We serve mountain rescue and forest-fire teams who need long watches over valleys where there is no runway. We want a box-wing fixed-wing UAV that takes off and lands vertically.

1. Volume: 24 aircraft a year.
2. Take-off mass at most 25 kg, to stay in the lighter class of flight rules.
3. Payload up to 4 kg. The standard set weighs 1.4 kg: a camera gimbal 88 mm across and 102 mm high (two M3, 44 mm apart), which must see all round below; a radio 76 x 44 x 36 mm and a computer 76 x 44 x 40 mm (each two M3, 60 mm apart); and a small forward camera.
4. Ten hours on watch with the standard set. Transit at 20 m/s.
5. Two minutes of hover at full mass, with any engine stopped.
6. Touchdown at 2 m/s on hard ground without damage.
7. Span at most 3.1 m and height at most 1.0 m with the rotors parked, for our shelters. Taken apart for the van, no piece longer than 1.8 m.
8. Sun, damp and showers.
9. Works with our nominal 48 V ground power.
10. Ground crew can make all drives safe from outside. Any fuel stays apart from the electronics.
11. Hardware cost at most €28,000 without payload. Tooling at most €15,000 for the whole product.
12. We are a small aircraft maker with wood, sheet-metal, machining, welding and electronics shops. Our suppliers cast, forge, extrude, print, and mould plastics, rubber and foam. Neither we nor they lay up composites.

**Design reasoning**

**What ten hours without a runway costs**

At 25 kg the aircraft weighs 245 N. Two wings of 325 mm chord and 2620 mm between the tip joints give 1.70 m². At 16 m/s they need a lift coefficient of 0.92, which is a sensible watch speed. At a lift-to-drag ratio of 10, the air takes 24.5 N x 16 m/s = 0.39 kW. At 60% drive efficiency that is 0.65 kW, or 0.70 kW with avionics. Ten hours take 7 kWh.

The batteries that can feed a hover store about 150 Wh/kg, so an all-electric aircraft would need 47 kg of them. Petrol at 0.6 kg/kWh needs 4.2 kg. I choose a 32 cc engine with a 1.3 kW generator for flight, and small batteries for hover. Driving the rotors by shaft would take gearing to three places.

My dry budget is 17.6 kg with the standard sensors.

**Three rotors that lift and pull**

Fixed lift rotors with a separate cruise propeller would need no tilting joints. They would hang in the wind for ten hours, and each newton of drag costs 27 W at watch speed. So all three rotors tilt: two at x = ±610 mm on the front wing, one in the middle of the rear wing, 760 mm behind and 360 mm above.

The full payload moves the centre of mass forward to about 189 mm behind the front leading edge. The rear rotor then lifts 22%, or 54 N, and each front one 96 N. I estimate that the wing below takes back 28%, so a front rotor must give about 132 N.

With a 762 mm propeller the induced speed is 10.9 m/s. That asks 1.44 kW ideally and 1.9 kW at a figure of merit of 0.75: 4.8 N m at 3800 rpm, against 5.3 N m lasting. At 4600 rpm the rotor gives about 190 N on 7.1 N m, just under the 7.2 N m peak.

In steady hover the three rotors draw at most 50 + 50 + 22 = 122 A. Three 2 Ah packs, used to 80%, last 142 s. Propellers of 610 mm would raise the current by a quarter and end the hover at 113 s.

The rear rotor sets the wings' gap: in cruise its blades pass 59 mm above the boom.

**Tilting in front of the spar**

The main spar starts 60 mm behind the nose. A servo behind it would need a linkage over the spar, where the motor leads run. I put the servo on the tilt axis, beside a milled 7075 fork shaped like the wing's nose. A square cradle carries the motor and turns with a 10 mm pin in two sealed 10 x 19 x 5 bearings. The pin's slotted head takes the servo's tongue.

The servo gives 5 N m lasting and 15 N m peak. I estimate 3.9 and 11.5 N m in a windy transition, still to be tested. The front pair tilts to 99°, so that opposite tilts steer the hover. The rear one tilts to 95°.

Two M4 screws hold each unit. With the rotor forward, two pins 31 mm apart take the motor's torque: 7.2 N m / 31.2 mm = 230 N each.

**A ring of flat sheet and square tube**

The rear wing must reach forward to the front wing's tips. Sweeping all of it would take 30°, but would leave no straight spar, hinge line or battery bays. I keep 1020 mm straight, then sweep the outer panels forward by 43°.

Carbon shells would be lighter, but we can't make them, and the tooling budget rules out moulds for 18 kinds of skin. Birch plywood of 0.6 mm weighs about 0.45 kg/m²; printed nylon of 0.8 mm weighs about 0.8. So plywood covers the straight and swept wing panels, which bend one way, over laser-cut ribs, and the 10.8 mm nose radius suits it. Sintered PA12 makes the pod, kinks, tips and control surfaces.

The spars are 22 x 0.8 mm square 7075 tubes. At full thrust a front rotor puts 190 N x 460 mm = 87 N m on the root joiner, a 20 x 1.5 mm tube. At its middle bolt hole that is about 180 MPa. In hover the boom, 18 x 1.5 mm, sees up to 190 N x 172 mm = 33 N m, or 110 MPa.

Flaps, ailerons and elevators have a servo each. A flap of 0.044 m² at 23 m/s carries about 14 N some 30 mm behind its hinge: 0.43 N m, against 0.75 lasting. There is no rudder; differential thrust steers.

**Where the weight sits**

I estimate the neutral point at 290 mm behind the front leading edge. Two batteries go in the rear wing and one in the pod. Dry, the centre of mass lies at 253 mm, a margin of 37/325 = 11%. With 4 kg of payload it is 31%, and the elevators trim about 15° of their 25°.

**Petrol on one side, electrics on the other**

The pod runs from payload and avionics through a closed bulkhead to the tank, then the firewall and engine. The tank is rotationally moulded HDPE: one of two parts that earn a mould, with the foam fin bumper. Its vent and drains leave to port, and cooling air enters to starboard.

Twelve-cell packs suit the 48 V supply. Together they give 300 A; the motors peak at 270 A. Motor and battery leads are 8 mm². Front leads cross over the joiner. Rear leads run through bushed boom ends and up the fin. Floating connectors mate as the wings slide on. Fuel hoses stay behind the bulkhead, and eyes over the joiner part the feed hose from the cables.

**Legs that must slide**

Each leg is a 35 x 0.8 mm tube that swings 15° against a polyurethane buffer. The foot has to slide outward: it touches the ground 285 mm out and 354 mm down from the bolt, so friction above 0.8 would lock it. The feet are therefore hard polyamide glides, not rubber. The fin is the third foot, with a skid under a foam bumper.

**Building and reaching it**

Frame, saddle and tail are bonded first, then the forward shell. The finished front wings slide on the joiner, the tip panels follow, and the rear wing comes down on fin and tips to close the ring. Generator set and tank go in from below, the tank last, because its bay gives access to the engine bolts. Batteries plug in as their hatches close, or through the top hatch.

**Check against the brief**

- Volume: suits 24 a year; only two parts need moulds.
- Dry mass: over my budget. The parts come to 20.1 kg and the cables to 1.3 kg: 21.4 kg, not 17.6.
- 25 kg at take-off: met only by trading fuel for payload.
- 4 kg payload: to be tested on its tray and dampers. By mass it leaves 1 kg of fuel, about 2.4 h less the hover.
- Standard set: fits its screw patterns. The gimbal's ball hangs out of the belly, but legs and fin stand in its view aft, so the free view all round is missed. A question for the buyer: may the aircraft turn to clear that view?
- Ten hours: missed. The 3.6 kg left for fuel gives 6 kWh, about 8.6 h before take-off, climb and transit. The dry mass must fall by 0.6 kg, plus the fuel for take-off, climb and transit, whose distance the buyer must give, and what the changes below weigh. A pod wall of 0.8 mm instead of 1.2 everywhere but in the tail cone, to be tested, gives about 0.3 kg; the rest is still to be found. The tank holds about 5.6 litres to the brim, or 4.2 kg, so it must grow for the take-off, climb and transit fuel and some air.
- 20 m/s: to be tested. At 23 m/s I expect 30 N of drag and 1.2 kW, of 1.3.
- Two minutes of hover: to be tested; 142 s estimated on the batteries alone, with the engine stopped.
- 2 m/s touchdown: to be tested; I expect 10° of the 15° swing. The fin's bumper gives its full stroke at 0.9 kN; that force, 0.2 m behind the pod, would overload the boom if the wings didn't share it. The boom must grow to bear these 180 N m alone, with the fin post around it and a thicker tail cone to hold it.
- Span: met, 2.80 m of 3.1. Height: met, 0.91 m of 1.0 with rotors up and 0.82 m with them forward and blades level. Longest piece: met, 1.60 m of 1.8.
- Weather: to be tested. The top hatch has a gasket, and surfaces keep 2.5 mm from the ribs because nylon grows.
- 48 V: missed until the ground lead has a charger, which isn't in the model yet. The bus takes 44 to 50 V, and a full charge needs 50 V, so the charger must step the 48 V up. It may give at most 12 A; without a limit, part-used packs could blow the charge socket's 15 A fuse.
- Safety: met. An outside switch cuts ignition, batteries and ground power, and a plug disarms the rotors. For ground power the switch opens a relay in the fuse block; without it, a plugged-in lead would keep the bus live.
- Fuel apart from electronics: met for the avionics, ahead of the closed bulkhead; missed for the wing connectors and power cables, which share the tank's bay, and for the generator's controller and the ignition, which share the engine's. Connectors and cables need a sealed duct, which must follow the rear leads past the engine. Controller and ignition are potted and have sealed plugs, to keep a leak from their circuits, but they still have to move ahead of the bulkhead or into a sealed, cooled box.
- Cost: not shown. The parts have to be priced against €28,000; the two moulds, and any dies for the square 7075 tubes, which aren't stock sizes, against €15,000. Laser-cut plywood and mould-free shells serve it.

Weak spots: the ring's sharing of gust loads needs a proof test. The aircraft must never fly without 1.4 kg of payload or ballast, so the autopilot must refuse to arm without a plug on one or the other. In flight, a loose plug must not stop the rotors. Past 100° of tilt, software alone would keep flaps and ailerons clear of the blades, so the forks stop the front pair at 99.8°. Opposite tilts of 9° steer the hover with 2 x 132 N x sin 9° x 0.61 m = 25 N m, where 15° would give 42; whether that is enough is to be tested. The surfaces have about 1.3° of hinge play; flutter with it has to be worked out up to top speed, and if that comes too near, they need mass balance. The wing bolts need fresh thread lock at each rigging.

Open points, not yet in the model that follows:

- Holding up release: dry mass, tank, boom and tail cone, cable duct, place of generator controller and ignition, ground charger, payload plug, flutter sum, prices, the tests above, and the buyer's answers on the gimbal's view and the transit distance.
- Can follow: nothing.

design.py (build123d, millimetres) builds the pieces and their assembly, and ends with product, the parts list, where each made piece names the folder of its shop programs. Its other words: bodies: what moves as one, the first standing still; joins: how the copies of a body hold; joints: a tree, each at 0 in the pose drawn; loops: pins that close a linkage; cables: drawn only; order: each copy with the way it comes from, and how far; show: about six seconds of the product at work; yearly: how many are made in a year; spec: the ratings, loads, sizes and flows of such a product; drives: what moves each axis; tools: tool points with their payload; balances: it walks, flies, swims or balances; tolerances: datums, sizes and fits that matter, by piece. Part 1 of 5:

FILE: design.py
"""Box-wing tilt-rotor UAV. +x is starboard, +y forward; y = 0 is the front wing's leading edge."""

import math
from bisect import bisect
from functools import cache

from build123d import *


# ---------------------------------------------------------------- the wing ring
CHORD = 325
FRONT_Z, REAR_Z = 410, 770  # chord planes
REAR_Y = -760  # leading edge of the rear centre section
ROOT_X, BAY = 150, 580  # each front wing has two equal bays
TIP_X = ROOT_X + 2 * BAY
BEND_R, TIP_HALF = 70, 20
TIP_SEAM_Z = REAR_Z - BEND_R
KINK_X, KINK_HALF, SWEEP = 550, 40, 43
CENTRE_X, OUTER_X = KINK_X - KINK_HALF, KINK_X + KINK_HALF
COS, SIN, TAN = (f(math.radians(SWEEP)) for f in (math.cos, math.sin, math.tan))
OUTER_SPAN = TIP_X - OUTER_X
BEND_SHIFT = -REAR_Y - (TIP_X - KINK_X) * TAN  # the sweep runs out in the tip bend
NOSE_R, BELLY_DEPTH, TAIL_HALF = 10.8, 15.3, 0.88  # the nose is as tight as plywood bends
BLISTER_ANGLE = 25
BLISTER_ROWS = [(-40, 8, 3), (-60, 9, 18), (-85, 10, 26), (-120, 10, 28), (-165, 9, 25), (-215, 6, 16), (-265, 2, 3)]  # y, offset, radius
LIGHT_SIZE, LIGHT_Y, LIGHT_ANGLE, LIGHT_SEAT = (56, 18), -118, 40, 21

SKIN = 0.6
WALL, BEND_WALL = 0.8, 1
GLUE, FIT, SLIDE, SEAM = 0.1, 0.2, 0.4, 0.6  # SLIDE is the play of the joints that come apart in the field
UPPER_SEAM, LOWER_SEAM, SKIN_END, LOWER_END = 75, 79, 240, 239
SPAR, SPAR_WALL, SPAR_AT = 22, 0.8, 71
SPAR_BORE = SPAR - 2 * SPAR_WALL
SPAR_Z = -BELLY_DEPTH + SKIN + GLUE + SPAR / 2
JOINER, JOINER_WALL, JOINER_X, TUNNEL_HALF = 20, 1.5, 330, 11.6
BARREL_NUT, JOINER_TIP = (10, 19), (10, 8, 15)  # diameter and length; length of plug and nose, and the nose's small end
KINK_LEGS, KINK_LIFT = (120, 150), 5  # the joiner slides in lifted, then drops into its bed
WING_BOLT_IN = 30  # from a panel's end
TONGUE, TONGUE_HALF, TONGUE_LEAD_IN = 55, 9.9, 1.5
PLY, RIB_PLY, WEB_PLY, WEB_AT, WEB_SPLIT = 3, 2, 1.5, 195, 6
STRINGER, TAIL_STRINGER, TAIL_STRINGER_AT = (12, 2.5), (8, 2), 225
HINGE_SCREWS, HINGE_SCREW_PITCH = 12, 44  # the row ahead of each aileron
JOINT_RIB, RIB_FLANGE, RIB_END = 14, 1.1, 234
BAY_RIBS = (-165, -55, 55, 165)
CENTRE_RIBS = (-295, -195, -112, 112, 195, 295)
SWEPT_RIBS = (60, 230, 400, 570, 740)
RIB_WINDOWS = ((-33, 2, 24, 19), (-113, 5, 42, 24), (-164, 5.5, 44, 21))  # y, z, length, height
SWEPT_WINDOWS = ((-23, 2, 20, 18), (-102, 5, 60, 22), (-172, 4, 34, 9))
CABLE_WAY, FIN_PLUG_AT = (-120, 5), 117
PLUG_BODY, PLUG_FLANGE, PLUG_NOSE, PLUG_PAD = (46, 18), (64, 20), (40, 13), (69, 24)  # the connectors at the wing roots and on the fin
PLUG_SEAT, PLUG_THICK, PLUG_REACH, PLUG_BACK, SOCKET_BACK = 4, 2, 15, 20, 32  # depths are measured from the joint
PLUG_SCREW_X, PLUG_FLOAT, PLUG_PINS = 27.5, 0.5, (-13.5, -1.5, 13)  # along the nose: two 5.7 mm contacts, and the middle of the six pins
SEAM_SCREWS, SWEPT_SCREWS, BEND_SCREWS, TAIL_SCREW = (35, 100, 140, 180, 222), (35, 100, 160, 222), range(45, 286, 40), 292
BREATHER, BREATHER_X, BREATHER_AT = (16, 5), 470, (100, 208)  # the vents of the battery bays
DOWEL, DOWEL_LENGTH, DOWEL_AT, DOWEL_SLOT, DOWEL_DEPTH = 6, 20, (-208, 5), (7.6, 6.3), 12
PILOT, PILOT_CLEAR, INSERT_HOLE, INSERT_LENGTH = 1.7, 2.4, 4, 4
CLEAR = {2.5: 2.9, 3: 3.4, 4: 4.5, 5: 5.5}

# ---------------------------------------------------------------- control surfaces
HINGE_AT, HINGE_ROD, HINGE_BORE, HINGE_BUSH, HINGE_FUNNEL = 245, 3, 3.4, 12, 7
LINK_PLAY = 0.05  # of reamed holes on hinge rods and clevis pins
SURFACE_UP, SURFACE_DROOP, ELEVATOR_THROW = 20, 60, 25  # flaps and ailerons hang down in hover, out of the rotors' wash
SURFACE_GAP, ELEVATOR_X = 2.5, 250  # the gap to the ribs lets the nylon grow in sun and damp
FLAP_LENGTH, ELEVATOR_LENGTH = (2 * (room - JOINT_RIB - SURFACE_GAP) for room in (BAY / 2, CENTRE_X - ELEVATOR_X))
SURFACE_WALL, SURFACE_TAIL, LUG, LUG_R, PEG_AT = 0.8, 6, 6, 5, (-26, -1.3)
HORN_X, HORN, HORN_THICK, CLEVIS_PIN = 14, (-8, -18), 3, 2
HATCH_AT, HATCH, HATCH_FRAME, HATCH_OPEN, HATCH_SCREWS = 144, (68, 82), (78, 94), (58, 72), (57, 71)
HATCH_SHEET, PYLON_HATCH_X = 0.8, 66
HATCH_SEAT = SKIN + GLUE
WING_SERVO = (35, 30, 12)
WING_SERVO_LUGS = ((-7, 12), (-15, -27), (2, -27))
WING_SERVO_Z = HATCH_SEAT + WING_SERVO[2] / 2
ESC, ESC_SCREWS, ESC_Y, ESC_FAN, ESC_FINS = (44, 56, 27), (36, 48), 4, (39, 10), 9  # the fan's diameter and depth, the fins' height
GRILLE, GRILLE_PITCH, GRILLE_SLOT, VENT_SLOTS = (24, 36, 39, 36, 24), 7.6, 6, (7, 30, -17)  # the slots' lengths; the outlet's count, length and y
REGULATOR, REGULATOR_Z = (48, 24, 12), 3  # one behind the spar beside each pylon, over the vent hatch
JUNCTION, JUNCTION_R, JUNCTION_SCREW_X, JUNCTION_TOP = (56, 70, 22), 8, 23, 28.5  # it hangs in the rear wing, so high over a hatch of its own
JUNCTION_BAY, JUNCTION_SUNK = CENTRE_RIBS[1:3], 6.5
JUNCTION_X = sum(JUNCTION_BAY) / 2
# Two batteries lie in the rear wing and one in the pod, which keeps the centre of mass ahead of the ring's neutral point, 290 behind the leading edge
BATTERY, BATTERY_SCREWS, BATTERY_Y = (140, 90, 28.5), (120, 72), 6
BATTERY_LEDGE, BATTERY_PLUG, BATTERY_SOCKET, BATTERY_SOCKET_Z = (22, 10), (38, 11, 13), (44, 16, 15), 12.5  # the plug stands on a ledge along one side
BATTERY_PLUG_Y, BRACKET = (BATTERY_LEDGE[0] - BATTERY[1]) / 2, (8, 7)
BATTERY_BAY = (CENTRE_RIBS[-1] + RIB_PLY / 2 + GLUE, CENTRE_X - JOINT_RIB - GLUE)
BATTERY_X = sum(BATTERY_BAY) / 2
BATTERY_HATCH, BATTERY_FRAME, BATTERY_HATCH_SCREWS = (162, 100), (BATTERY_BAY[1] - BATTERY_BAY[0], 109, 6), [(x, y) for x in (-76, 76) for y in (-40, 0, 40)]

# ---------------------------------------------------------------- tilt units
PYLON_X, ARM, ARM_LENGTH = 610, 30, 66
TILT_AT = (-22.5, 1)
ARM_SIDE, ARM_TOP, ARM_END, ARM_CORNER, ARM_RELIEF, PLATE_SCREWS = 3, 2, 7, 5.5, -4, (14, 16)
HEEL_SIDE, HEEL_END, RELIEF_CORNER = 5, 8, 3  # the sides are thicker round the pin
TILT_PIN, TILT_PIN_CHAMFER, TILT_BEARING, BEARING_FLANGE = 10, 0.4, (10, 19, 5), (21, 1)
ARM_BOSS, END_PLAY, PIN_PLAY = (12.4, 0.6), 0.2, 0.01  # the bosses meet the bearings' inner rings only
FORK_CHEEK, FORK_CORNER = 4, 5.2
FORK_GAP = ARM + 2 * (ARM_BOSS[1] + BEARING_FLANGE[1]) + END_PLAY
FORK_WIDTH = FORK_GAP + 2 * FORK_CHEEK
FORK_BACK = SPAR_AT - SPAR / 2
CRUISE_STOP, HOVER_STOP, STOP_STEP = 15.3, 18.6, -8.5  # the back wall's two faces behind the axis, and the step between them; the upper face stops the cradle at 99.8 degrees
FORK_WALL, WELL_WIDTH, WELL_Z, WINDOW_Z = 9, 23, (-12.8, 19), 7.8  # a well for the screws' heads, a window for the motor's leads
FORK_BUSH = (0.8, 1)  # the window's lining: its wall, and how far it stands out at each end
FORK_SCREW_X, FORK_SCREW_Z = 6, 4.4  # the fork's screws lie under the spar's middle, and pass under the pin
SPAR_BLOCK = (19.05, 28)  # 3/4 inch bar, and its length
BEARING_PRESS, LEAD_IN = 0.01, 0.35  # interference and chamfer of pressed seats
FORK_DOWEL, DOWEL_SEAT = 4, (3.1, 4.1, 5)  # the block's two pins stand out of the spar as the fork's dowels; their seats' width, the slot's length, and depth
SPRING_PIN, CROSS_PIN_X = (3, SPAR + FORK_DOWEL), (HEEL_SIDE - ARM) / 2
BLOCK_STOP_X = (SPAR_BLOCK[1] + SPRING_PIN[0]) / 2 + GLUE
PIN_HEAD, PIN_SLOT, TONGUE_PLAY, PIN_ENDS = (16, 7), (5, 4), 0.07, (-21, 20.5)  # the head's slot takes the servo's tongue; the shank's ends
CLIPS = {2: (1.5, 4, 0.4)}  # DIN 6799 for the pin: groove, outside, thickness
# The tilt servo is a planetary gearhead on the tilt axis with its motor behind it; its flange houses the coupling and bears on the fork
SERVO_GEARHEAD, SERVO_MOTOR, SERVO_OFFSET, SERVO_LENGTH = 26, 22, 22.5, 72
SERVO_FLANGE, SERVO_HOLES, SERVO_EAR, SERVO_RECESS, SERVO_END_HOLES = 12, (19.5, 23), 7, (18, 10), 14  # the four holes' middle lies at the offset
SERVO_FACE = -FORK_WIDTH / 2
SERVO_END, HOUSING_WALL = SERVO_FACE - SERVO_LENGTH, 1.5
HOUSING_END = SERVO_END - HOUSING_WALL - 2
SERVO_TAP = (5.5, 7.5)  # depth of thread and hole
TILT_SERVO_Y = TILT_AT[0] - SERVO_OFFSET
MOTOR_PLATE, MOTOR_PLATE_D, MOTOR_PCD = 3, 52, 40
MOTOR_D, MOTOR_LENGTH, MOTOR_BEARING, MOTOR_BEARING_Z = 100, 44, (12, 21, 5), (4.5, 29)
SPACER_D, SPACER_BORE, SPACER_LENGTH = 14.6, 12.1, MOTOR_BEARING_Z[1] - MOTOR_BEARING_Z[0] - MOTOR_BEARING[2]  # between the inner rings
ROTOR_RPM = 4600  # 190 N; loaded, each front rotor hovers at 132 N, of which the wing under it takes back 28 %
PROP_BOSS, PROP_HUB, PROP_PCD, PROP_PILOT, PROP_CLAMP = 3, (40, 12), 24, 10, (36, 2)
BLADE_ROWS = [(15, 24, 0, 9), (50, 36, 14, 8.5), (100, 45, 36, 8), (160, 54, 24.5, 7), (235, 48, 17, 5.4), (310, 35, 13, 3.8), (362, 22, 11.5, 2.4), (381, 10, 11, 1.4)]  # radius, chord, pitch angle, thickness

# ---------------------------------------------------------------- pod, boom, fin and legs
BOOM_D, BOOM_WALL, BOOM_Z, BOOM_Y = 18, 1.5, 322, (-390, -846)
BUSH_BORE, BUSH_SLEEVE, BUSH_FLANGE = 13, 10, 3  # the bushes that guard the cables at the boom's mouths
POD_ROWS = [(-610, BOOM_Z, 10.4, 10.4), (-570, BOOM_Z, 17, 18), (-490, 324, 40, 46), (-345, 326, 81, 96), (-240, 324, 103, 118), (-130, 321, 120, 135), (20, 320, 133, 148),
            (160, 319, 134, 149), (320, 313, 118, 132), (455, 302, 88, 98), (550, 292, 50, 54), (600, 286, 6, 6)]  # y, middle, half width, half height
POD_WALL, LEDGE, SPIGOT = 1.2, 2.4, 12
POD_INSIDE = POD_WALL + FIT + LEDGE
NOSE_Y, NOSE_SEAM, HATCH_SEAM, FRAME_SEAM, CONE_SEAM, CONE_END = POD_ROWS[-1][0], 455, 90, 20, -345, POD_ROWS[0][0]
SPLIT_Z = 305
TOP_HATCH, TOP_HATCH_R = ((443, 330), (HATCH_SEAM, 362)), 22  # its lower edge: y, z at both ends
BELLY_HATCH, BELLY_HATCH_Y, BELLY_HATCH_R = (156, 264), 292, 28
NOSE_WINDOW, NOSE_WINDOW_Y, WINDOW_SEAT, PANE = (68, 44), 508, 12, 2
GASKET = (0.8, 3, 0.8, 1.5)  # under the top hatch: from its edge, width, the groove's depth, free thickness
PITOT_D, FILLER_D, VENT_D, VENT_LENGTH = 6, 14, 4, (15, 45)  # the vent's tube, inside and outside the skin
DRAIN, DRAIN_MAST, DRAIN_LEAN, DRAIN_Y = 6, (9, 32), 35, (0, 32)  # the tank's bay drains through two masts that lean to port
PANEL_WELL, PANEL_BODY, PANEL_SCREW_X, PANEL_FLANGE, PANEL_DEPTH = (56, 28), (28, 16), 21, 2, 18  # the starboard controls
PANEL_Y = {"Arming plug": 235, "Stop switch": 275, "Charge socket": 315}
FIN_Y, FIN_CHORD, FIN_HALF, FIN_KNEE, FIN_FOOT, FOOT_PAD = -772, 225, 15.5, 388, (90, 8), 10
SKID, BUMPER_TOP, BUMPER_DENSITY, GUIDE, GUIDE_AT, GUIDE_Z = 6, 62, 0.35, (8, 1.5, 100), 40, 105  # the fin ends in a foam bumper on a sliding rod
BUMPER_TAIL = 3.5  # foam fills no thinner trailing edge
POST_Y, POST_Z = REAR_Y - SPAR_AT, (298, REAR_Z - BELLY_DEPTH - 0.5)
TENON, TENON_LEAD_IN, TENON_HEAD, TENON_BORE, FIN_BOLTS = 60, 0.8, 12, 10, (28, 48)
FIN_SPAR = (26, 1.5, 3.5)  # the lower fin's box spar: width, webs, caps
FIN_CABLE_Y, CONDUIT, CONDUIT_WALL = REAR_Y - FIN_PLUG_AT, 16, 0.8  # the cables' way from the boom up the fin
ELBOW = BOOM_Y[1] - 2 * BUSH_FLANGE - FIN_CABLE_Y
LEG_D, LEG_WALL, LEG_TOP, LEG_FOOT, LEG_PAD = 35, 0.8, (28, 39, 363), (328, 118, 16.7), 8
LEG_PIN_AT, LEG_BOSS, LEG_BOLT, LEG_SWING, SOCKET_WALL = 12, (17, 59), 6, 15, 2  # each leg swings up by so many degrees on a bolt, against a buffer
LEG_BUFFER, BUFFER_AT, BUFFER_GRIP, BUFFER_FLOOR = (32, 32), 70, 2, 5  # the buffer's place is measured from the bolt
LEG_HOLE = LEG_BOLT + 0.1
LEG_BOLT_LENGTH = 80  # both walls of the leg turn on the bolt's plain shank
LEG_PLUG, LEG_RIBS = (31, 20, 2), (3, 5, 1)  # the glide's sleeve: diameter, length, wall; its ribs: count, pitch, thickness
LEG_LENGTH = round(math.dist(LEG_TOP, LEG_FOOT))
TANK_STOP_Y, FIREWALL_Y = 5, -175  # the faces of the tank's front stops, the firewall's back face
HOSE = 5
BULKHEAD_Y, BULKHEAD, BULKHEAD_BAND, LEG_STRUT = 44, (1, 2), (275, 400), (50, 2.5)  # the main frame's web, thicker where the legs load it, and the flange between their bolts
BULKHEAD_HOLES = ((44, 429), (71, 422))  # on each side: the cables that go aft, and a front wing's
LANE_X, LANE_Z, FAIRLEAD, FEED_Z = (52, 67), 425.5, (12.4, 1.5), 429  # over the tunnel the cables keep to the sides, and the feed hose to the middle
FIREWALL_HOLES, FUEL_HOLE = ((-48, 406), (52, 404)), (0, 404)  # the rear wing's cables, the generator set's
POD_BATTERY_AT, BATTERY_STRAP_Z = (0, 134, 250), 240
GROMMET, HOSE_GROMMET = (16, 20, 25, 21.4, 2), (HOSE, 9, 13, 10.4, 2)  # bore, groove, flange, lip, and their thickness
FIREWALL_SCREWS = (35, 75, 125, 160)
TANK_GAP, TANK_PAD, TANK_PAD_X = 5, (36, 20, 7), 64
TANK_Y, TANK_Z, TANK_TOP = (TANK_STOP_Y - TANK_GAP, FIREWALL_Y + PLY + TANK_GAP), (192, 211), FRONT_Z + SPAR_Z - TUNNEL_HALF - TANK_GAP
TANK_INSET, TANK_WALL, TANK_CROWN, TANK_R, TANK_NECK = 10, 3, 2.5, (12, 8), (-34, 34, 8)  # the neck's y, bore and height
BARBS, BARB_Z = (-7, 7), 406  # the stopper's vent and filling barbs
STRAP, STRAP_X = (20, 1.2), 33
CRANK_Z, MOUNT, MOUNT_THREAD, MOUNT_HOLES, MOUNT_PLATE = 345, (20, 20), 7, (84, 68), 6  # the cylinder hangs down
RECTIFIER, RECTIFIER_Z, IGNITION, IGNITION_Z = (54, 30, 18), 270, (40, 26, 16), 234
EAR = (9, 2)  # each has two, for M3
CYLINDER_Y = -86  # behind the mounts
BEAMS, BEAM, BEAM_TOP = (190, 385), (10, 14), 334
TRAY, TRAY_Y, TRAY_SCREW_X = (132, 250), 295, 59
PAYLOAD_TRAY, PAYLOAD_SHEET, DAMPER, DAMPER_X = (120, 219), 2, (12, 15), 48
PAYLOAD_Y = sum(BEAMS) / 2
PAYLOAD_Z = BEAM_TOP - BEAM[1] - DAMPER[1] - PAYLOAD_SHEET
BOARD, BOARD_R, BOARD_HOLES, BOARD_Y, BOARD_THICK, BOARD_POST = (110, 70), 3, (100, 60), 268, 1.6, 10
BOARD_PLUGS = {"bus": (-44, -14), "avionics": (42, 0), "payload": (42, 20), "ignition": (43, -15), "stop": (34, -15), "remote": (21, -28)}
AUTOPILOT, AUTOPILOT_Y, AUTOPILOT_FEET, AUTOPILOT_DAMPER = (86, 46, 24), 336, (72, 32), (8, 8)
# Boxes that are screwed on from below (on the avionics tray) or from above (under a tray): size, place, pitch of two M3
FUSE_BLOCK = ((108, 60, 30), (0, 201), 88)
RELAY = ((76, 44, 36), (0, 218), 60)
COMPUTER = ((76, 44, 40), (0, 364), 60)
GIMBAL = ((88, 88, 102), (0, 290), 44)
GIMBAL_Z, GIMBAL_WELL, PEDESTAL, PEDESTAL_SCREWS = 226, 104, (64, 1.2, 3), 38  # the ball's middle hangs under the belly; the pedestal's diameter, wall and floor


# ---------------------------------------------------------------- wing sections
class Foil:
    """A wing section of tangent arcs and flats. A run is measured round it from the leading edge, over the top positive.

    A side is its steps (radius, slope at the arc's end, flat after it) and the radius that leads to the flat tail.
    A radius of None reaches the given depth; stretch turns a swept section into its streamwise one.
    """

    def __init__(self, chord, upper, lower, stretch=1, tail=TAIL_HALF):
        self.chord, self.stretch, self.tail = chord, stretch, tail
        self.sides = {1: self.walk(*upper), -1: self.walk(*lower)}
        self.breaks = sorted(side * part[0] for side, parts in self.sides.items() for part in parts[1:])

    @staticmethod
    def step(station, height, slope, radius, length):
        if not radius:
            return station + length * math.cos(slope), height + length * math.sin(slope), slope
        end = slope - length / radius
        return station + radius * (math.sin(slope) - math.sin(end)), height + radius * (math.cos(end) - math.cos(slope)), end

    def walk(self, steps, tail_radius, depth=None):
        parts, run, here = [], 0, (0, 0, math.pi / 2)
        for radius, slope, flat in steps:
            radius = radius or (depth - here[1]) / (1 - math.cos(here[2]))
            for piece in ((radius, radius * (here[2] - math.radians(slope))), (0, flat)):
                parts.append((run, here, piece[0]))
                run, here = run + piece[1], self.step(*here, *piece)
        aft = self.chord - here[0] - tail_radius * math.sin(here[2])
        up = self.tail - here[1] + tail_radius * math.cos(here[2])
        turn = here[2] - math.atan2(up, aft) + math.asin(tail_radius / math.hypot(aft, up))
        return [*parts, (run, here, tail_radius), (run + tail_radius * turn, self.step(*here, tail_radius, tail_radius * turn), 0)]

    def at(self, run, inset=0):
        """y, z and the angle of the outward normal."""
        side = 1 if run >= 0 else -1
        parts = self.sides[side]
        start, here, radius = parts[bisect([part[0] for part in parts], abs(run)) - 1]
        station, height, slope = self.step(*here, radius, abs(run) - start)
        return -station - inset * math.sin(slope), side * (height - inset * math.cos(slope)), side * (math.pi / 2 - slope)

    def run(self, side, station):
        low, high = 0, 2 * self.chord
        for _ in range(48):
            low, high = (middle, high) if -self.at(side * (middle := (low + high) / 2))[0] < station else (low, middle)
        return side * low

    def height(self, side, station, inset=0):
        return self.at(self.run(side, station), inset)[1]

    def knots(self, start, end):
        return [start, *(run for run in self.breaks if start < run < end), end]

    def edges(self, start, end, inset):
        knots, edges = self.knots(start, end), []
        for a, b in zip(knots, knots[1:]):
            p, q, r = (self.at(run, inset) for run in (a, (a + b) / 2, b))
            edges.append(Edge.make_line(p[:2], r[:2]) if abs(r[2] - p[2]) < 1e-6 else Edge.make_three_point_arc(p[:2], q[:2], r[:2]))
        return edges

    def face(self, inset=0, station=None):
        """The section from its nose back to a station."""
        start, end = (self.run(side, station or self.chord) for side in (-1, 1))
        return Face(Wire([*self.edges(start, end, inset), Edge.make_line(self.at(end, inset)[:2], self.at(start, inset)[:2])]))

    def strip(self, start, end):
        """The section of a skin between two runs."""
        ends = [Edge.make_line(self.at(run)[:2], self.at(run, SKIN)[:2]) for run in (start, end)]
        return Face(Wire([*self.edges(start, end, 0), ends[1], *self.edges(start, end, SKIN), ends[0]]))

    def points(self, inset=0, short=0):
        """Streamwise points for a loft, closest at the nose; short leaves the tail out."""
        ends = {side: self.run(side, self.chord - short / self.stretch) for side in (-1, 1)}
        runs = [ends[1 if k > 0 else -1] * (0.2 * abs(k) / 14 + 0.8 * (k / 14) ** 2) for k in range(-14, 15)]
        return [(y * self.stretch, z) for y, z, _ in (self.at(run, inset) for run in runs)]

    def spot(self, x, side, station, inset=0):
        """A place on the surface, with z outward."""
        y, z, normal = self.at(self.run(side, station), inset)
        return Plane((x, y, z), x_dir=(1, 0, 0), z_dir=(0, math.cos(normal), math.sin(normal))).location


WING = Foil(CHORD, ([(NOSE_R, 33, 2), (50, 13, 2), (240, 3, 18)], 700), ([(NOSE_R, 22, 2), (50, 7, 2), (None, 0, 44)], 150, BELLY_DEPTH))
SWEPT = Foil(CHORD * COS, ([(NOSE_R, 40, 2), (38, 19, 2), (112, 4, 15)], 380), ([(NOSE_R, 22, 2), (40, 10, 2), (None, 0, 26)], 150, BELLY_DEPTH), 1 / COS, SKIN + GLUE / 2)
TIP = Foil(CHORD, *[([(NOSE_R, 26, 2), (60, 9, 2), (None, 0, 16)], 900, TIP_HALF)] * 2)
ROOM_SHORT = 12  # a printed shell's tail is solid for so long

# The surfaces' round nose touches both flat faces of the tail.
TAIL = {side: WING.at(WING.run(side, CHORD)) for side in (-1, 1)}
OFF = {side: (TAIL[side][0] + HINGE_AT) * math.cos(TAIL[side][2]) + TAIL[side][1] * math.sin(TAIL[side][2]) for side in (-1, 1)}
HINGE_Z = (OFF[1] - OFF[-1]) / (math.sin(TAIL[1][2]) - math.sin(TAIL[-1][2]))
SURFACE_R = OFF[1] - HINGE_Z * math.sin(TAIL[1][2])
BELLY = WING.spot(0, -1, HATCH_AT) * Rot(180, 0, 0)  # a hatch's place, with z into the wing
WING_SERVO_AT = (BELLY * Pos(HORN_X, 0, WING_SERVO_Z)).position
PUSHROD = Vector(HORN_X, -HINGE_AT, HINGE_Z) - WING_SERVO_AT


def blend(a, b, share, inset=0):
    share = share * share * (3 - 2 * share)
    return [(p[0] + (q[0] - p[0]) * share, p[1] + (q[1] - p[1]) * share) for p, q in zip(*(foil.points(inset, ROOM_SHORT * bool(inset)) for foil in (a, b)))]


def loop(points, origin, up):
    """A wing section in space: its y stays y, its z lies along up."""
    places = [Vector(origin) + Vector(0, y, 0) + Vector(up) * z for y, z in points]
    return Wire([Edge.make_spline(places, parameters=list(range(len(places)))), Edge.make_line(places[-1], places[0])])


# ---------------------------------------------------------------- the pod's surface
def pod_row(y, inset=0):
    """Middle, half width and half height at y, on a smooth curve through the rows."""
    rows = [(r[0], r[1], r[2] ** 2, r[3] ** 2) for r in POD_ROWS]
    k = min(max(bisect([r[0] for r in rows], y) - 1, 0), len(rows) - 2)
    span, t, values, slopes = rows[k + 1][0] - rows[k][0], (y - rows[k][0]) / (rows[k + 1][0] - rows[k][0]), [], []
    for i in (1, 2, 3):
        steps = [(b[0] - a[0], (b[i] - a[i]) / (b[0] - a[0])) for a, b in zip(rows, rows[1:])]
        rates = [0, *((g * q + h * p) / (g + h) for (g, p), (h, q) in zip(steps, steps[1:])), steps[-1][1]]
        a, b, p, q = rows[k][i], rows[k + 1][i], rates[k] * span, rates[k + 1] * span
        c, d = 3 * (b - a) - 2 * p - q, 2 * (a - b) + p + q
        values.append(a + t * (p + t * (c + t * d)))
        slopes.append((p + t * (2 * c + 3 * t * d)) / span)
    return values[0], *(math.sqrt(v) - inset * math.sqrt(1 + s * s / (4 * v)) for v, s in zip(values[1:], slopes[1:]))


def pod_ring(y, inset=0):
    middle, wide, high = pod_row(y, inset)
    return Wire([Edge.make_ellipse(high + 0.001, wide, Plane((0, y, middle), x_dir=(0, 0, -1), z_dir=(0, 1, 0)))])


@cache
def pod(front, back, inset=0):
    """The pod's body between two stations."""
    count = max(round((front - back) / 28), 2) + 4 * (back == CONE_END)
    shares = [k / count for k in range(count + 1)] if front < NOSE_Y - 20 else [(k / 12) ** 2 * 0.9 + k / 120 for k in range(13)]
    return Solid.make_loft([pod_ring(front + (back - front) * share, inset) for share in shares])


def pod_spot(y, angle):
    """A place on the pod, so many degrees round from its top, with z outward and y forward."""

    def point(y, angle):
        middle, wide, high = pod_row(y)
        return Vector(wide * math.sin(math.radians(angle)), y, middle + high * math.cos(math.radians(angle)))

    across = point(y, angle + 0.1) - point(y, angle - 0.1)
    return Plane(point(y, angle), x_dir=across, z_dir=across.cross(point(y + 0.1, angle) - point(y - 0.1, angle))).location


def pod_angle(y, z):
    middle, _, high = pod_row(y)
    return math.degrees(math.acos((z - middle) / high))


def pod_floor(x, y, inset=0):
    middle, wide, high = pod_row(y, inset)
    return middle - high * math.sqrt(1 - (x / wide) ** 2)


def both(spots):
    return [pod_spot(y, side * angle) for y, angle in spots for side in (-1, 1)]


def hatch_edge(y):
    (y0, z0), (y1, z1) = TOP_HATCH
    return z0 + (z1 - z0) * (y - y0) / (y1 - y0)


TOP_HATCH_SPOTS = both([*((y, pod_angle(y, hatch_edge(y) + 7)) for y in range(130, 401, 45)), *((TOP_HATCH[0][0] - 7, angle) for angle in (28, 58))])
TOP_FRAME_SPOTS = both((HATCH_SEAM + 7, angle) for angle in (22, 52))
BELLY_HATCH_SPOTS = both((y, 180 - math.degrees(math.asin((BELLY_HATCH[0] / 2 - 5.5) / pod_row(y)[1]))) for y in (200, 292, 385))
COWL_SPOTS = both((y, pod_angle(y, SPLIT_Z - 6)) for y in (-24, -69, -114, -204, -249, -294))
COWL_FRAME_SPOTS = both([(FRAME_SEAM - 6, 145)])
COWL_CONE_SPOTS = both((CONE_SEAM + 6, angle) for angle in (107, 126, 146, 168))
LIP_SPOTS = both((y, pod_angle(y, SPLIT_Z + 7)) for y in range(CONE_SEAM + 36, 0, 30))  # the lip that this row holds is sintered with the saddle
FORWARD_SPOTS = both((HATCH_SEAM + 6, angle) for angle in (82, 92, 102, 125, 160))
SADDLE_SPOTS = both((FRAME_SEAM - 6, angle) for angle in (15, 45, 80))
CONE_SPOTS = both((CONE_SEAM + 6, 18 * (k + 0.5)) for k in range(6))
NOSE_SPOTS = both((NOSE_SEAM + 6, angle) for angle in (45, 120))
ROOT_SPOTS = [Pos(0, 0, FRONT_Z) * WING.spot(side * (ROOT_X - JOINT_RIB / 2), 1, station) for side in (-1, 1) for station in SEAM_SCREWS]  # their ribs are sintered with the saddle
NOSE_WINDOW_SPOT = pod_spot(NOSE_WINDOW_Y, 180)
PANEL_SPOTS, FILLER_SPOT, VENT_SPOT = {piece: pod_spot(y, 100) for piece, y in PANEL_Y.items()}, pod_spot(31, 68), pod_spot(32, -152)
FIREWALL_SPOTS = [(side * pod_row(FIREWALL_Y, 10)[1] * math.sin(a), pod_row(FIREWALL_Y)[0] + pod_row(FIREWALL_Y, 10)[2] * math.cos(a)) for a in map(math.radians, FIREWALL_SCREWS) for side in (-1, 1)]
ENGINE_BOX_SPOTS = [(side * (box[0] + EAR[0]) / 2, z) for box, z in ((RECTIFIER, RECTIFIER_Z), (IGNITION, IGNITION_Z)) for side in (-1, 1)]
MOUNT_SPOTS = [(sx * MOUNT_HOLES[0] / 2, CRANK_Z + sz * MOUNT_HOLES[1] / 2) for sx in (-1, 1) for sz in (-1, 1)]


def facing(origin, way, x_dir=None):
    """A place whose z points the given way."""
    return Plane(origin, x_dir=x_dir or ((0, 1, 0) if abs(Vector(way).normalized().X) > 0.9 else Vector(0, 1, 0).cross(Vector(way)) if way[0] else (1, 0, 0)), z_dir=way).location


def leg_place(side):
    """At the leg's upper end: z down the leg, x forward through its pin."""
    top, foot = (Vector(side * p[0], p[1], p[2]) for p in (LEG_TOP, LEG_FOOT))
    way = (foot - top).normalized()
    return Plane(top, x_dir=Vector(0, 1, 0) - way * way.Y, z_dir=way).location


def grid(x, y):
    return [(sx * x / 2, sy * y / 2) for sx in (-1, 1) for sy in (-1, 1)]


def circle4(d, start=0):
    return [(d / 2 * math.cos(math.radians(start + a)), d / 2 * math.sin(math.radians(start + a))) for a in (0, 90, 180, 270)]


def rod(d, start, end, place=Location()):
    """A round bar along a place's z."""
    return Solid.make_cylinder(d / 2, end - start, Plane((0, 0, start))).moved(place)


def block(x, y, z, place=Location()):
    """A block between two values on each axis."""
    return Solid.make_box(abs(x[1] - x[0]), abs(y[1] - y[0]), abs(z[1] - z[0]), Plane((min(x), min(y), min(z)))).moved(place)


def around(middle, size):
    return middle - size / 2, middle + size / 2


def prism(face, start, end, place=Location()):
    """A section in y and z, drawn out along x."""
    return Solid.extrude(Plane.YZ.offset(start) * face, (end - start, 0, 0)).moved(place)


def along_x(y, z):
    return facing((0, y, z), (1, 0, 0))


def handed(part, side):
    return part if side > 0 else part.mirror(Plane.YZ)


FAR = 2000
ALL = (-FAR, FAR)
CUT = Mode.SUBTRACT
BASE = (Align.CENTER, Align.CENTER, Align.MIN)


# ================================================================ wing skins
def skin_runs(foil, which):
    """Where a nose, upper or lower skin begins and ends."""
    upper, lower = foil.run(1, UPPER_SEAM / foil.stretch), foil.run(-1, LOWER_SEAM / foil.stretch)
    top, bottom = (SKIN_END, LOWER_END) if foil is WING else (foil.chord, foil.chord)
    return {"nose": (lower + SEAM / 2, upper - SEAM / 2), "upper": (upper + SEAM / 2, foil.run(1, top)), "lower": (foil.run(-1, bottom), lower - SEAM / 2)}[which]


INNER_PYLON = PYLON_X - ROOT_X - BAY / 2  # from the inner bay's middle
BAY_END = BAY / 2 - WING_BOLT_IN
HINGE_ROW = [(k - (HINGE_SCREWS - 1) / 2) * HINGE_SCREW_PITCH for k in range(HINGE_SCREWS)]
BREATHERS = [(side * BREATHER_X, station) for side in (-1, 1) for station in BREATHER_AT]
# Straight skins: length, pylons, hatches, and holes (x, face, station, diameter)
SKINS = {
    "inner": (BAY, [INNER_PYLON], [0, INNER_PYLON - PYLON_HATCH_X, INNER_PYLON + PYLON_HATCH_X], [(-BAY_END, -1, SPAR_AT, CLEAR[5])]),
    "outer": (BAY, [], [0], [(BAY_END, -1, SPAR_AT, CLEAR[3]), *((x, 1, TAIL_STRINGER_AT, PILOT_CLEAR) for x in HINGE_ROW)]),
    "centre": (2 * CENTRE_X, [0], [-ELEVATOR_X, JUNCTION_X, -PYLON_HATCH_X, PYLON_HATCH_X, ELEVATOR_X], [(side * (CENTRE_X - WING_BOLT_IN), -1, SPAR_AT, CLEAR[5]) for side in (-1, 1)]),
}
NOTCH, NOTCH_END = (HOUSING_END - SEAM / 2, (FORK_WIDTH + SEAM) / 2), FORK_BACK + SEAM / 2
NOTCH_SLIT = 1  # under the spar, so that the skin bends on each side of the notch
TENON_NOTCH = SPAR + 1
PLUG_HOLE = (PLUG_FLANGE[0] + 2 * PLUG_FLOAT, PLUG_FLANGE[1] + 2 * PLUG_FLOAT)


def skin_holes(bay, which, side=1):
    """The round holes of a straight skin: x, face, station, diameter."""
    length, _, _, holes = SKINS[bay]
    rows = [(end * (length - JOINT_RIB) / 2, 1, station, PILOT_CLEAR) for end in (-1, 1) for station in SEAM_SCREWS]
    start, end = skin_runs(WING, which)
    return [hole for hole in rows + [(side * x, *rest) for x, *rest in holes] if start < WING.run(hole[1], hole[2]) < end]


def skin_openings(bay, which, side=1):
    """The hatches, vents and plug holes of a straight skin: x, face, station, width, length, corner radius."""
    openings = [(side * x, -1, HATCH_AT, HATCH[0] + SEAM, HATCH[1] + SEAM, 5.3) for x in SKINS[bay][2]]
    if bay == "centre":
        openings += [(x, -1, HATCH_AT - BATTERY_Y, BATTERY_HATCH[0] + SEAM, BATTERY_HATCH[1] + SEAM, 5.3) for x in (-BATTERY_X, BATTERY_X)]
        openings += [(0, -1, FIN_PLUG_AT, PLUG_HOLE[1], PLUG_HOLE[0], 10), *((x, 1, station, BREATHER[1] + FIT, BREATHER[0] + FIT, 2) for x, station in BREATHERS)]
    return [opening for opening in openings if opening[1] == {"upper": 1, "lower": -1}.get(which)]


def straight_skin(bay, which, side=1):
    length, pylons, _, _ = SKINS[bay]
    with BuildPart() as skin:
        with BuildSketch(Plane.YZ):
            add(WING.strip(*skin_runs(WING, which)))
        extrude(amount=(length - SEAM) / 2, both=True)
        add([rod(d, -2, 2, WING.spot(x, face, station)) for x, face, station, d in skin_holes(bay, which, side)], mode=CUT)
        for x, face, station, *size in skin_openings(bay, which, side):
            with BuildSketch(Plane(WING.spot(x, face, station))):
                RectangleRounded(*size)
            extrude(amount=2, both=True, mode=CUT)
        if which == "nose":
            for x in pylons:  # the tilt unit slides out through this notch
                add([block([side * x + edge for edge in NOTCH], (1, -NOTCH_END), ALL), block(around(side * x, NOTCH_SLIT), ALL, (-FAR, 0))], mode=CUT)
        if bay == "centre" and which != "upper":  # for the fin's tenon
            add(block(around(0, TENON_NOTCH), around(-SPAR_AT, TENON_NOTCH), (-FAR, 0)), mode=CUT)
    return skin.part


def swept_x(span, y):
    """Along a swept panel's spar, at so much span from its root."""
    return span / COS + y * TAN


def swept_holes():
    """The screw rows of a swept panel: x, station."""
    return [(swept_x(span, -station * COS), station * COS) for span in (JOINT_RIB / 2, OUTER_SPAN - JOINT_RIB / 2) for station in SWEPT_SCREWS]


def swept_skin(which, side):
    start, end = skin_runs(SWEPT, which)
    with BuildPart() as skin:
        add(prism(SWEPT.strip(start, end), -CHORD, OUTER_SPAN / COS + 10))
        add(block((SEAM, OUTER_SPAN - SEAM), ALL, ALL, Rot(0, 0, -SWEEP)), mode=Mode.INTERSECT)
        if holes := [rod(PILOT_CLEAR, -2, 2, SWEPT.spot(x, 1, station)) for x, station in swept_holes() if start < SWEPT.run(1, station) < end]:
            add(holes, mode=CUT)
    return handed(skin.part, side)


def make_right_inner_nose_skin():
    return straight_skin("inner", "nose", 1)


def make_left_inner_nose_skin():
    return straight_skin("inner", "nose", -1)


def make_right_outer_nose_skin():
    return straight_skin("outer", "nose", 1)


def make_left_outer_nose_skin():
    return straight_skin("outer", "nose", -1)


def make_inner_upper_skin():
    return straight_skin("inner", "upper")


def make_outer_upper_skin():
    return straight_skin("outer", "upper")


def make_right_inner_lower_skin():
    return straight_skin("inner", "lower", 1)


def make_left_inner_lower_skin():
    return straight_skin("inner", "lower", -1)


def make_outer_lower_skin():
    return straight_skin("outer", "lower")


def make_centre_nose_skin():
    return straight_skin("centre", "nose")


def make_centre_upper_skin():
    return straight_skin("centre", "upper")


def make_centre_lower_skin():
    return straight_skin("centre", "lower")


def make_right_swept_nose_skin():
    return swept_skin("nose", 1)


def make_left_swept_nose_skin():
    return swept_skin("nose", -1)


def make_right_swept_upper_skin():
    return swept_skin("upper", 1)


def make_left_swept_upper_skin():
    return swept_skin("upper", -1)


def make_right_swept_lower_skin():
    return swept_skin("lower", 1)


def make_left_swept_lower_skin():
    return swept_skin("lower", -1)


# ================================================================ ribs, webs and spars
def rib(foil, end, windows, stringers):
    with BuildPart() as part:
        with BuildSketch(Plane.YZ):
            add(foil.face(SKIN + GLUE, end))
            with Locations((-SPAR_AT / foil.stretch, SPAR_Z - SPAR / 2)):
                Rectangle(SPAR + FIT, 2 * SPAR + FIT, mode=CUT)
            for station, (width, depth) in stringers.items():
                y, z, normal = foil.at(foil.run(1, station / foil.stretch), SKIN + GLUE)
                with Locations((y, z)):
                    Rectangle(2 * depth + FIT, width + FIT, rotation=math.degrees(normal), mode=CUT)
            with Locations((-WEB_AT / foil.stretch, WEB_SPLIT)):
                Rectangle(WEB_PLY + FIT, SPAR, align=(Align.CENTER, Align.MIN), mode=CUT)
            for y, z, length, height in windows:
                with Locations((y, z)):
                    SlotOverall(length, height, mode=CUT)
        extrude(amount=RIB_PLY / 2, both=True)
    return part.part


def make_wing_rib():
    return rib(WING, RIB_END, RIB_WINDOWS, {UPPER_SEAM: STRINGER, TAIL_STRINGER_AT: TAIL_STRINGER})


def make_swept_rib():
    return rib(SWEPT, SWEPT.chord - 14, SWEPT_WINDOWS, {UPPER_SEAM: STRINGER})


def slot(size, start, end, place=Location()):
    """A bar with round ends along a place's z."""
    with BuildPart() as part:
        with BuildSketch(Plane.XY.offset(start)):
            SlotOverall(*size) if size[0] > size[1] else Circle(size[0] / 2)
        extrude(amount=end - start)
    return part.part.solid().moved(place)


def funnel(mouth, bore, place):
    """A lead-in of 45 degrees, from a place along its z."""
    return Solid.make_cone(mouth / 2, bore / 2, (mouth - bore) / 2).moved(place)


def plug_seat(place):
    """Room for half a connector, from the joint along a place's z: it floats on its screws, and its flange lies on a shoulder."""
    body = (PLUG_BODY[0] + 2 * PLUG_FLOAT, PLUG_BODY[1] + 2 * PLUG_FLOAT)
    return [slot(PLUG_HOLE, -4, PLUG_SEAT, place), slot(body, 0, SOCKET_BACK + 1, place), *(rod(PILOT, 0, JOINT_RIB, place * Pos(side * PLUG_SCREW_X, 0)) for side in (-1, 1))]


def dowel_boss(place):
    return slot((13, 11), 0, DOWEL_DEPTH + 1.5, place)


def dowel_slot(place):
    """A dowel slides in here: the slot is long toward the spar, and holds the wing's angle only."""
    with BuildPart() as part:
        for depth, grow in ((0, 2), (1, 0), (DOWEL_DEPTH, 0)):
            with BuildSketch(Plane.XY.offset(depth)):
                SlotOverall(DOWEL_SLOT[0] + grow, DOWEL_SLOT[1] + grow)
        loft(ruled=True)
    return part.part.solid().moved(place)


def joint_rib(root):
    """Ends each straight bay: it takes the skins' screws, the dowel and the hinge rod, and closes the trailing edge. At the root either face takes the plug."""
    half = JOINT_RIB / 2
    with BuildPart() as part:
        add(prism(WING.face(SKIN + GLUE, SKIN_END + 1), -half, half))
        add(prism(WING.face(), -half, half) & block(ALL, (-SKIN_END - SEAM, -FAR), ALL))
        with BuildSketch(mode=Mode.PRIVATE) as pocket:
            add(WING.face(SKIN + GLUE + RIB_FLANGE, TAIL_SCREW - 3))
            with Locations((-SPAR_AT, SPAR_Z)):
                Rectangle(SPAR + 3, SPAR + 3, mode=CUT)
            with Locations(DOWEL_AT, (-HINGE_AT, HINGE_Z)):
                Circle(5, mode=CUT)
        for face in pocket.sketch.faces():
            add([prism(face, WALL / 2, half), prism(face, -half, -WALL / 2)], mode=CUT)
        spots = [WING.spot(0, 1, station) for station in SEAM_SCREWS]
        add([rod(5, -7, -1.3, spot) for spot in spots])
        if root:
            add(slot(PLUG_PAD, -half, half, along_x(*CABLE_WAY)))
            add([cut for side in (-1, 1) for cut in plug_seat(facing((side * half, *CABLE_WAY), (-side, 0, 0)))], mode=CUT)
        add([rod(PILOT, -7.5, 1, spot) for spot in (*spots, WING.spot(0, 1, TAIL_SCREW))], mode=CUT)
        with BuildSketch(Plane.YZ):
            with Locations((-SPAR_AT, SPAR_Z - SPAR / 2)):
                Rectangle(SPAR + FIT, 2 * SPAR + FIT)
            with Locations(DOWEL_AT):
                Circle((DOWEL + FIT) / 2)
            with Locations((-HINGE_AT, HINGE_Z)):
                Circle(HINGE_BORE / 2)
            for y, z, length, height in RIB_WINDOWS[:1 if root else None]:
                with Locations((y, z - 1)):
                    SlotOverall(length, height - 1)
        extrude(amount=JOINT_RIB, both=True, mode=CUT)
        add([funnel(HINGE_FUNNEL, HINGE_BORE, facing((side * half, -HINGE_AT, HINGE_Z), (-side, 0, 0))) for side in (-1, 1)], mode=CUT)
    return part.part


def make_joint_rib():
    return joint_rib(False)


def make_root_rib():
    return joint_rib(True)


WEB_FRONT = WEB_PLY / 2 + GLUE - WEB_AT
FIN_PLUG = Plane((0, -FIN_PLUG_AT, round(WING.height(-1, FIN_PLUG_AT), 1)), x_dir=(0, 1, 0), z_dir=(0, 0, 1)).location


def make_plug_mount():
    """A bridge between the rear wing's spar and web, for the plug that meets the fin's socket."""
    ends, top = (-SPAR_AT - SPAR / 2 - GLUE, WEB_FRONT), FIN_PLUG.position.Z + PLUG_SEAT + 6
    with BuildPart() as part:
        add(block(around(0, PLUG_PAD[1] + 2), ends, (-SPAR, top)))
        add(prism(WING.face(SKIN + GLUE), -SPAR, SPAR), mode=Mode.INTERSECT)
        add(block(around(0, PLUG_PAD[1] - 2), (-FIN_PLUG_AT - PLUG_PAD[0] / 2, ends[1] + 2), ALL), mode=CUT)
        add(plug_seat(FIN_PLUG), mode=CUT)
    return part.part


JUNCTION_SCREWS = [(side * JUNCTION_SCREW_X, 0) for side in (-1, 1)]


def make_junction_mount():
    """A beam between two ribs, under the upper skin; in the frame of the hatch below it."""
    length, width = JUNCTION_BAY[1] - JUNCTION_BAY[0] - RIB_PLY - 2 * GLUE, 20
    with BuildPart() as part:
        add(block(around(0, length), around(0, width), (JUNCTION_TOP, 2 * JUNCTION_TOP)))
        add(prism(WING.face(SKIN + GLUE), -length, length, BELLY.inverse()), mode=Mode.INTERSECT)
        add(block(around(0, length - 3), around(0, width - 3), ALL).cut(*(block(around(x, 9), ALL, ALL) for x, _ in JUNCTION_SCREWS)), mode=CUT)
        add([rod(INSERT_HOLE, 0, 2 * JUNCTION_TOP, Pos(x, y)) for x, y in JUNCTION_SCREWS], mode=CUT)
    return part.part


def web(foil, start, end, ribs):
    """The rear spar: a web between the skins, slotted over the ribs."""
    back = WEB_AT / foil.stretch + WEB_PLY / 2
    low, high = (foil.height(side, back, SKIN + GLUE) for side in (-1, 1))
    with BuildPart() as part:
        with BuildSketch(Plane.XZ):
            with Locations((start, low)):
                Rectangle(end - start, high - low, align=Align.MIN)
            with Locations([(x, WEB_SPLIT + FIT) for x in ribs]):
                Rectangle(RIB_PLY + FIT, SPAR, align=(Align.CENTER, Align.MAX), mode=CUT)
        extrude(amount=WEB_PLY / 2, both=True)
    return part.part


BAY_INSIDE, CENTRE_INSIDE = BAY / 2 - JOINT_RIB - GLUE, CENTRE_X - JOINT_RIB - GLUE
SWEPT_WEB = (round(swept_x(JOINT_RIB + 2, -WEB_AT * COS)), round(swept_x(OUTER_SPAN - JOINT_RIB - 2, -WEB_AT * COS)))
SWEPT_STRINGER = round((OUTER_SPAN - 2 * JOINT_RIB) / COS - STRINGER[0] * TAN - 2)
SWEPT_SPAR = round(OUTER_SPAN / COS - SPAR * TAN - 1)

def make_front_web():
    return web(WING, -BAY_INSIDE, BAY_INSIDE, BAY_RIBS)


def make_centre_web():
    return web(WING, -CENTRE_INSIDE, CENTRE_INSIDE, CENTRE_RIBS)


def make_swept_web():
    return web(SWEPT, *SWEPT_WEB, SWEPT_RIBS)


def stringer(length, section=STRINGER, screws=()):
    """Lies under the seam between the nose skin and the upper skin, or takes the screws ahead of an aileron."""
    with BuildPart() as part:
        Box(length, *section, align=(Align.CENTER, Align.CENTER, Align.MAX))
        if screws:
            with Locations([(x, 0) for x in screws]):
                Hole(PILOT / 2)
    return part.part


def make_tail_stringer():
    return stringer(2 * BAY_INSIDE, TAIL_STRINGER, HINGE_ROW)


def make_front_stringer():
    return stringer(2 * BAY_INSIDE)


def make_centre_stringer():
    return stringer(2 * CENTRE_INSIDE)


def make_swept_stringer():
    return stringer(SWEPT_STRINGER)


UP, DOWN, FORWARD, AFT, RIGHT, LEFT = (0, 0, 1), (0, 0, -1), (0, 1, 0), (0, -1, 0), (1, 0, 0), (-1, 0, 0)


def spar_holes(pylon, below):
    """Holes of a spar: mouth, direction, diameter, depth."""
    screws = [((pylon + side * FORK_SCREW_X, SPAR / 2, -FORK_SCREW_Z), AFT, CLEAR[4], 2 * SPAR_WALL) for side in (-1, 1)]
    stops = [((pylon + side * BLOCK_STOP_X, SPAR / 2, 0), AFT, SPRING_PIN[0], SPAR) for side in (-1, 1)]
    return [*screws, *stops, *(((x, 0, -SPAR / 2), UP, d, 2 * SPAR_WALL) for x, d in below)]


JOINER_BOLTS = [side * (ROOT_X + WING_BOLT_IN) for side in (0, -1, 1)]
POST_LENGTH = POST_Z[1] - POST_Z[0]
TENON_TOP = REAR_Z + SPAR_Z - SPAR / 2
# Square tubes along x: size, wall, length, holes
TUBES = {
    "right front spar": (SPAR, SPAR_WALL, 2 * BAY, spar_holes(INNER_PYLON - BAY / 2, [(WING_BOLT_IN - BAY, CLEAR[5]), (BAY - WING_BOLT_IN, CLEAR[3])])),
    "left front spar": (SPAR, SPAR_WALL, 2 * BAY, spar_holes(BAY / 2 - INNER_PYLON, [(BAY - WING_BOLT_IN, CLEAR[5]), (WING_BOLT_IN - BAY, CLEAR[3])])),
    "centre spar": (SPAR, SPAR_WALL, 2 * CENTRE_X, spar_holes(0, [(x, CLEAR[5]) for x in (WING_BOLT_IN - CENTRE_X, 0, CENTRE_X - WING_BOLT_IN)])),
    "swept spar": (SPAR, SPAR_WALL, SWEPT_SPAR, []),
    "root joiner": (JOINER, JOINER_WALL, 2 * JOINER_X, [*(((x, 0, -JOINER / 2), UP, CLEAR[5], 2 * JOINER_WALL) for x in JOINER_BOLTS),
                                                        *(((x, JOINER / 2, 0), AFT, BARREL_NUT[0] + GLUE, JOINER) for x in JOINER_BOLTS)]),
    "fin post": (SPAR, SPAR_WALL, POST_LENGTH, [((BOOM_Z - sum(POST_Z) / 2, SPAR / 2, 0), AFT, BOOM_D + GLUE, SPAR),
                                               *(((TENON_TOP - drop - sum(POST_Z) / 2, 0, -SPAR / 2), UP, CLEAR[5], SPAR) for drop in FIN_BOLTS)]),
}
TUBE_CORNER = 1


def square_tube(name):
    size, wall, length, holes = TUBES[name]
    with BuildPart() as part:
        with BuildSketch(Plane.YZ):
            RectangleRounded(size, size, TUBE_CORNER)
            Rectangle(size - 2 * wall, size - 2 * wall, mode=CUT)
        extrude(amount=length / 2, both=True)
        for at, way, d, depth in holes:
            add(rod(d, 0, depth, facing(at, way)), mode=CUT)
    return part.part


def make_right_front_spar():
    return square_tube("right front spar")


def make_left_front_spar():
    return square_tube("left front spar")


def make_centre_spar():
    return square_tube("centre spar")


def make_swept_spar():
    return square_tube("swept spar")


def make_root_joiner():
    """Its three bolts only keep the wings from sliding: they work in shear, and are set to 0.4 N m with thread lock."""
    return square_tube("root joiner")


def make_fin_post():
    return square_tube("fin post")


BLOCK_SHIFT = (SPAR_BORE - SPAR_BLOCK[0]) / 2


def make_spar_block():
    """Slides in dry and lies between two spring pins, in the spar's lower front corner. It takes the fork's screws; the rear one also takes the fin's tenon."""
    size, length = SPAR_BLOCK
    with BuildPart() as part:
        with BuildSketch(Plane.YZ):
            with Locations((BLOCK_SHIFT, -BLOCK_SHIFT)):
                RectangleRounded(size, size, TUBE_CORNER)
        extrude(amount=length / 2, both=True)
        add([rod(4, -SPAR, SPAR, facing((side * FORK_SCREW_X, 0, -FORK_SCREW_Z), AFT)) for side in (-1, 1)], mode=CUT)
        Cylinder(5 / 2, SPAR, mode=CUT)
    return part.part


def make_joiner_tip():
    """Glued in each end of the root joiner, it leads the wing's spar on."""
    plug, nose, small = JOINER_TIP
    bore = JOINER - 2 * JOINER_WALL - FIT
    with BuildPart() as part:
        for z, size in ((0, JOINER - FIT), (nose, small)):
            with BuildSketch(Plane.XY.offset(z)):
                RectangleRounded(size, size, TUBE_CORNER)
        loft()
        Box(bore, bore, plug, align=(Align.CENTER, Align.CENTER, Align.MAX))
        Box(small - 2, small - 2, 2 * plug, mode=CUT)
    return part.part


def make_fin_tenon():
    """Hangs under the rear spar and drops into the fin post."""
    with BuildPart() as part:
        with BuildSketch():
            RectangleRounded(JOINER, JOINER, TUBE_CORNER)
            Circle(CLEAR[5] / 2, mode=CUT)
        extrude(amount=-TENON)
        chamfer(part.faces().sort_by(Axis.Z)[0].outer_wire().edges(), TENON_LEAD_IN)
        add(rod(TENON_BORE, -TENON, -TENON_HEAD), mode=CUT)
        add([rod(5, -JOINER, JOINER, along_x(0, -drop)) for drop in FIN_BOLTS], mode=CUT)
    return part.part


KINK_BOLT_X = -KINK_HALF - WING_BOLT_IN
# Pockets in both faces: the leg's angle, from, to, width, and the web between them; the walls are thick where the joiner is twisted
KINK_POCKETS = [(0, 6 - KINK_LEGS[0], KINK_BOLT_X - 7, 15, 3), (0, KINK_BOLT_X + 7, -6, 10.4, 6), (SWEEP, 14, KINK_LEGS[1] - 6, 15, 3)]
KINK_CORNER = 5


def kink_outline():
    half, mitre = JOINER / 2, JOINER / 2 * math.tan(math.radians(SWEEP / 2))
    end = Vector(COS, SIN) * KINK_LEGS[1]
    with BuildSketch() as outline:
        Polygon((-KINK_LEGS[0], -half), (mitre, -half), end + Vector(SIN, -COS) * half, end - Vector(SIN, -COS) * half, (-mitre, half), (-KINK_LEGS[0], half), align=None)
        fillet(outline.vertices().filter_by(lambda v: abs(v.X) < half), 12)
        fillet(outline.vertices().filter_by(lambda v: abs(v.X) > 2 * JOINER), 2)
    return outline.face()


def make_kink_joiner():
    """A pocketed dog-leg; turned over, it serves the other side."""
    half = JOINER / 2
    with BuildPart() as part:
        with BuildSketch():
            add(kink_outline())
        extrude(amount=half, both=True)
        for side in (-1, 1):
            for angle, start, stop, width, floor in KINK_POCKETS:
                with BuildSketch(Plane.XY.offset(side * half)):
                    with Locations(Rot(0, 0, angle) * Pos((start + stop) / 2, 0)):
                        RectangleRounded(stop - start, width, KINK_CORNER)
                extrude(amount=-side * (half - floor / 2), mode=CUT)
        with Locations((KINK_BOLT_X, 0)):
            Cylinder(5 / 2, JOINER, mode=CUT)
    return part.part


# ================================================================ kinks and tips
def swept_spigot(frame, start, end, screws):
    """The ring that a swept panel's skins are glued and screwed to, between two values of x, and the way through it."""
    ring = prism(SWEPT.face(SKIN + 0.15, SWEPT.chord - 14), -CHORD, 1100, frame) & block((start, end), ALL, ALL)
    way = prism(SWEPT.face(SKIN + 2.4, SWEPT.chord - 34), -CHORD, 1100, frame) & block((start - 5, end + 5), ALL, ALL)
    return ring, way.cut(*(rod(6, -7.5, 0, frame * SWEPT.spot(x, 1, station)) for x, station in screws))


def swept_bar(half, start, end, frame):
    """A square bar on a swept panel's spar line."""
    return block((start, end), around(-SPAR_AT * COS, 2 * half), around(SPAR_Z, 2 * half), frame)


@cache
def kink_fairing():
    """Its origin is the centre section's leading edge at the joint."""
    width = 2 * KINK_HALF
    frame = Pos(width, KINK_HALF * TAN) * Rot(0, 0, SWEEP)

    def body(start, end, inset):
        return Solid.make_loft([loop(blend(WING, SWEPT, x / width, inset), (x, x * x * TAN / (2 * width), 0), UP) for x in (start + (end - start) * k / 5 for k in range(6))])

    ring, way = swept_spigot(frame, width, width + JOINT_RIB, swept_holes()[:4])
    bosses = [block((0, 12), around(-SPAR_AT, JOINER + 4), (-FAR, SPAR_Z + JOINER / 2 + KINK_LIFT + 2)), dowel_boss(along_x(*DOWEL_AT))]
    with BuildPart() as part:
        add(body(0, width, 0))
        add(ring)
        add(body(1.5, width - 2, WALL).cut(*bosses), mode=CUT)
        add(way, mode=CUT)
        add(swept_bar(SPAR / 2 + FIT, -80, 20, frame) & block((width, FAR), ALL, ALL), mode=CUT)
        add([swept_bar(JOINER / 2 + FIT, -100, 20, frame), block((-1, 13), around(-SPAR_AT, JOINER + FIT), around(SPAR_Z + KINK_LIFT / 2, JOINER + FIT + KINK_LIFT))], mode=CUT)
        add(dowel_slot(along_x(*DOWEL_AT)), mode=CUT)
        with BuildSketch(Plane.YZ):
            for y, z, length, height in RIB_WINDOWS:
                with Locations((y, z)):
                    SlotOverall(length, height)
        extrude(amount=2, both=True, mode=CUT)
        add([rod(PILOT, -8, 0, frame * SWEPT.spot(x, 1, station)) for x, station in swept_holes()[:4]], mode=CUT)
    return part.part


def make_right_kink_fairing():
    return kink_fairing()


def make_left_kink_fairing():
    return handed(kink_fairing(), -1)


TIP_SPIGOT, TIP_COLLAR = 16, 1.2  # the panel's wall is thicker round the bend's spigot
PANEL_ROW = 0.07  # so far round the lower bend
TIP_SCREWS, TIP_WEBS = range(16, 201, 46), (SPAR_AT - 6, 135, WEB_AT + 10)
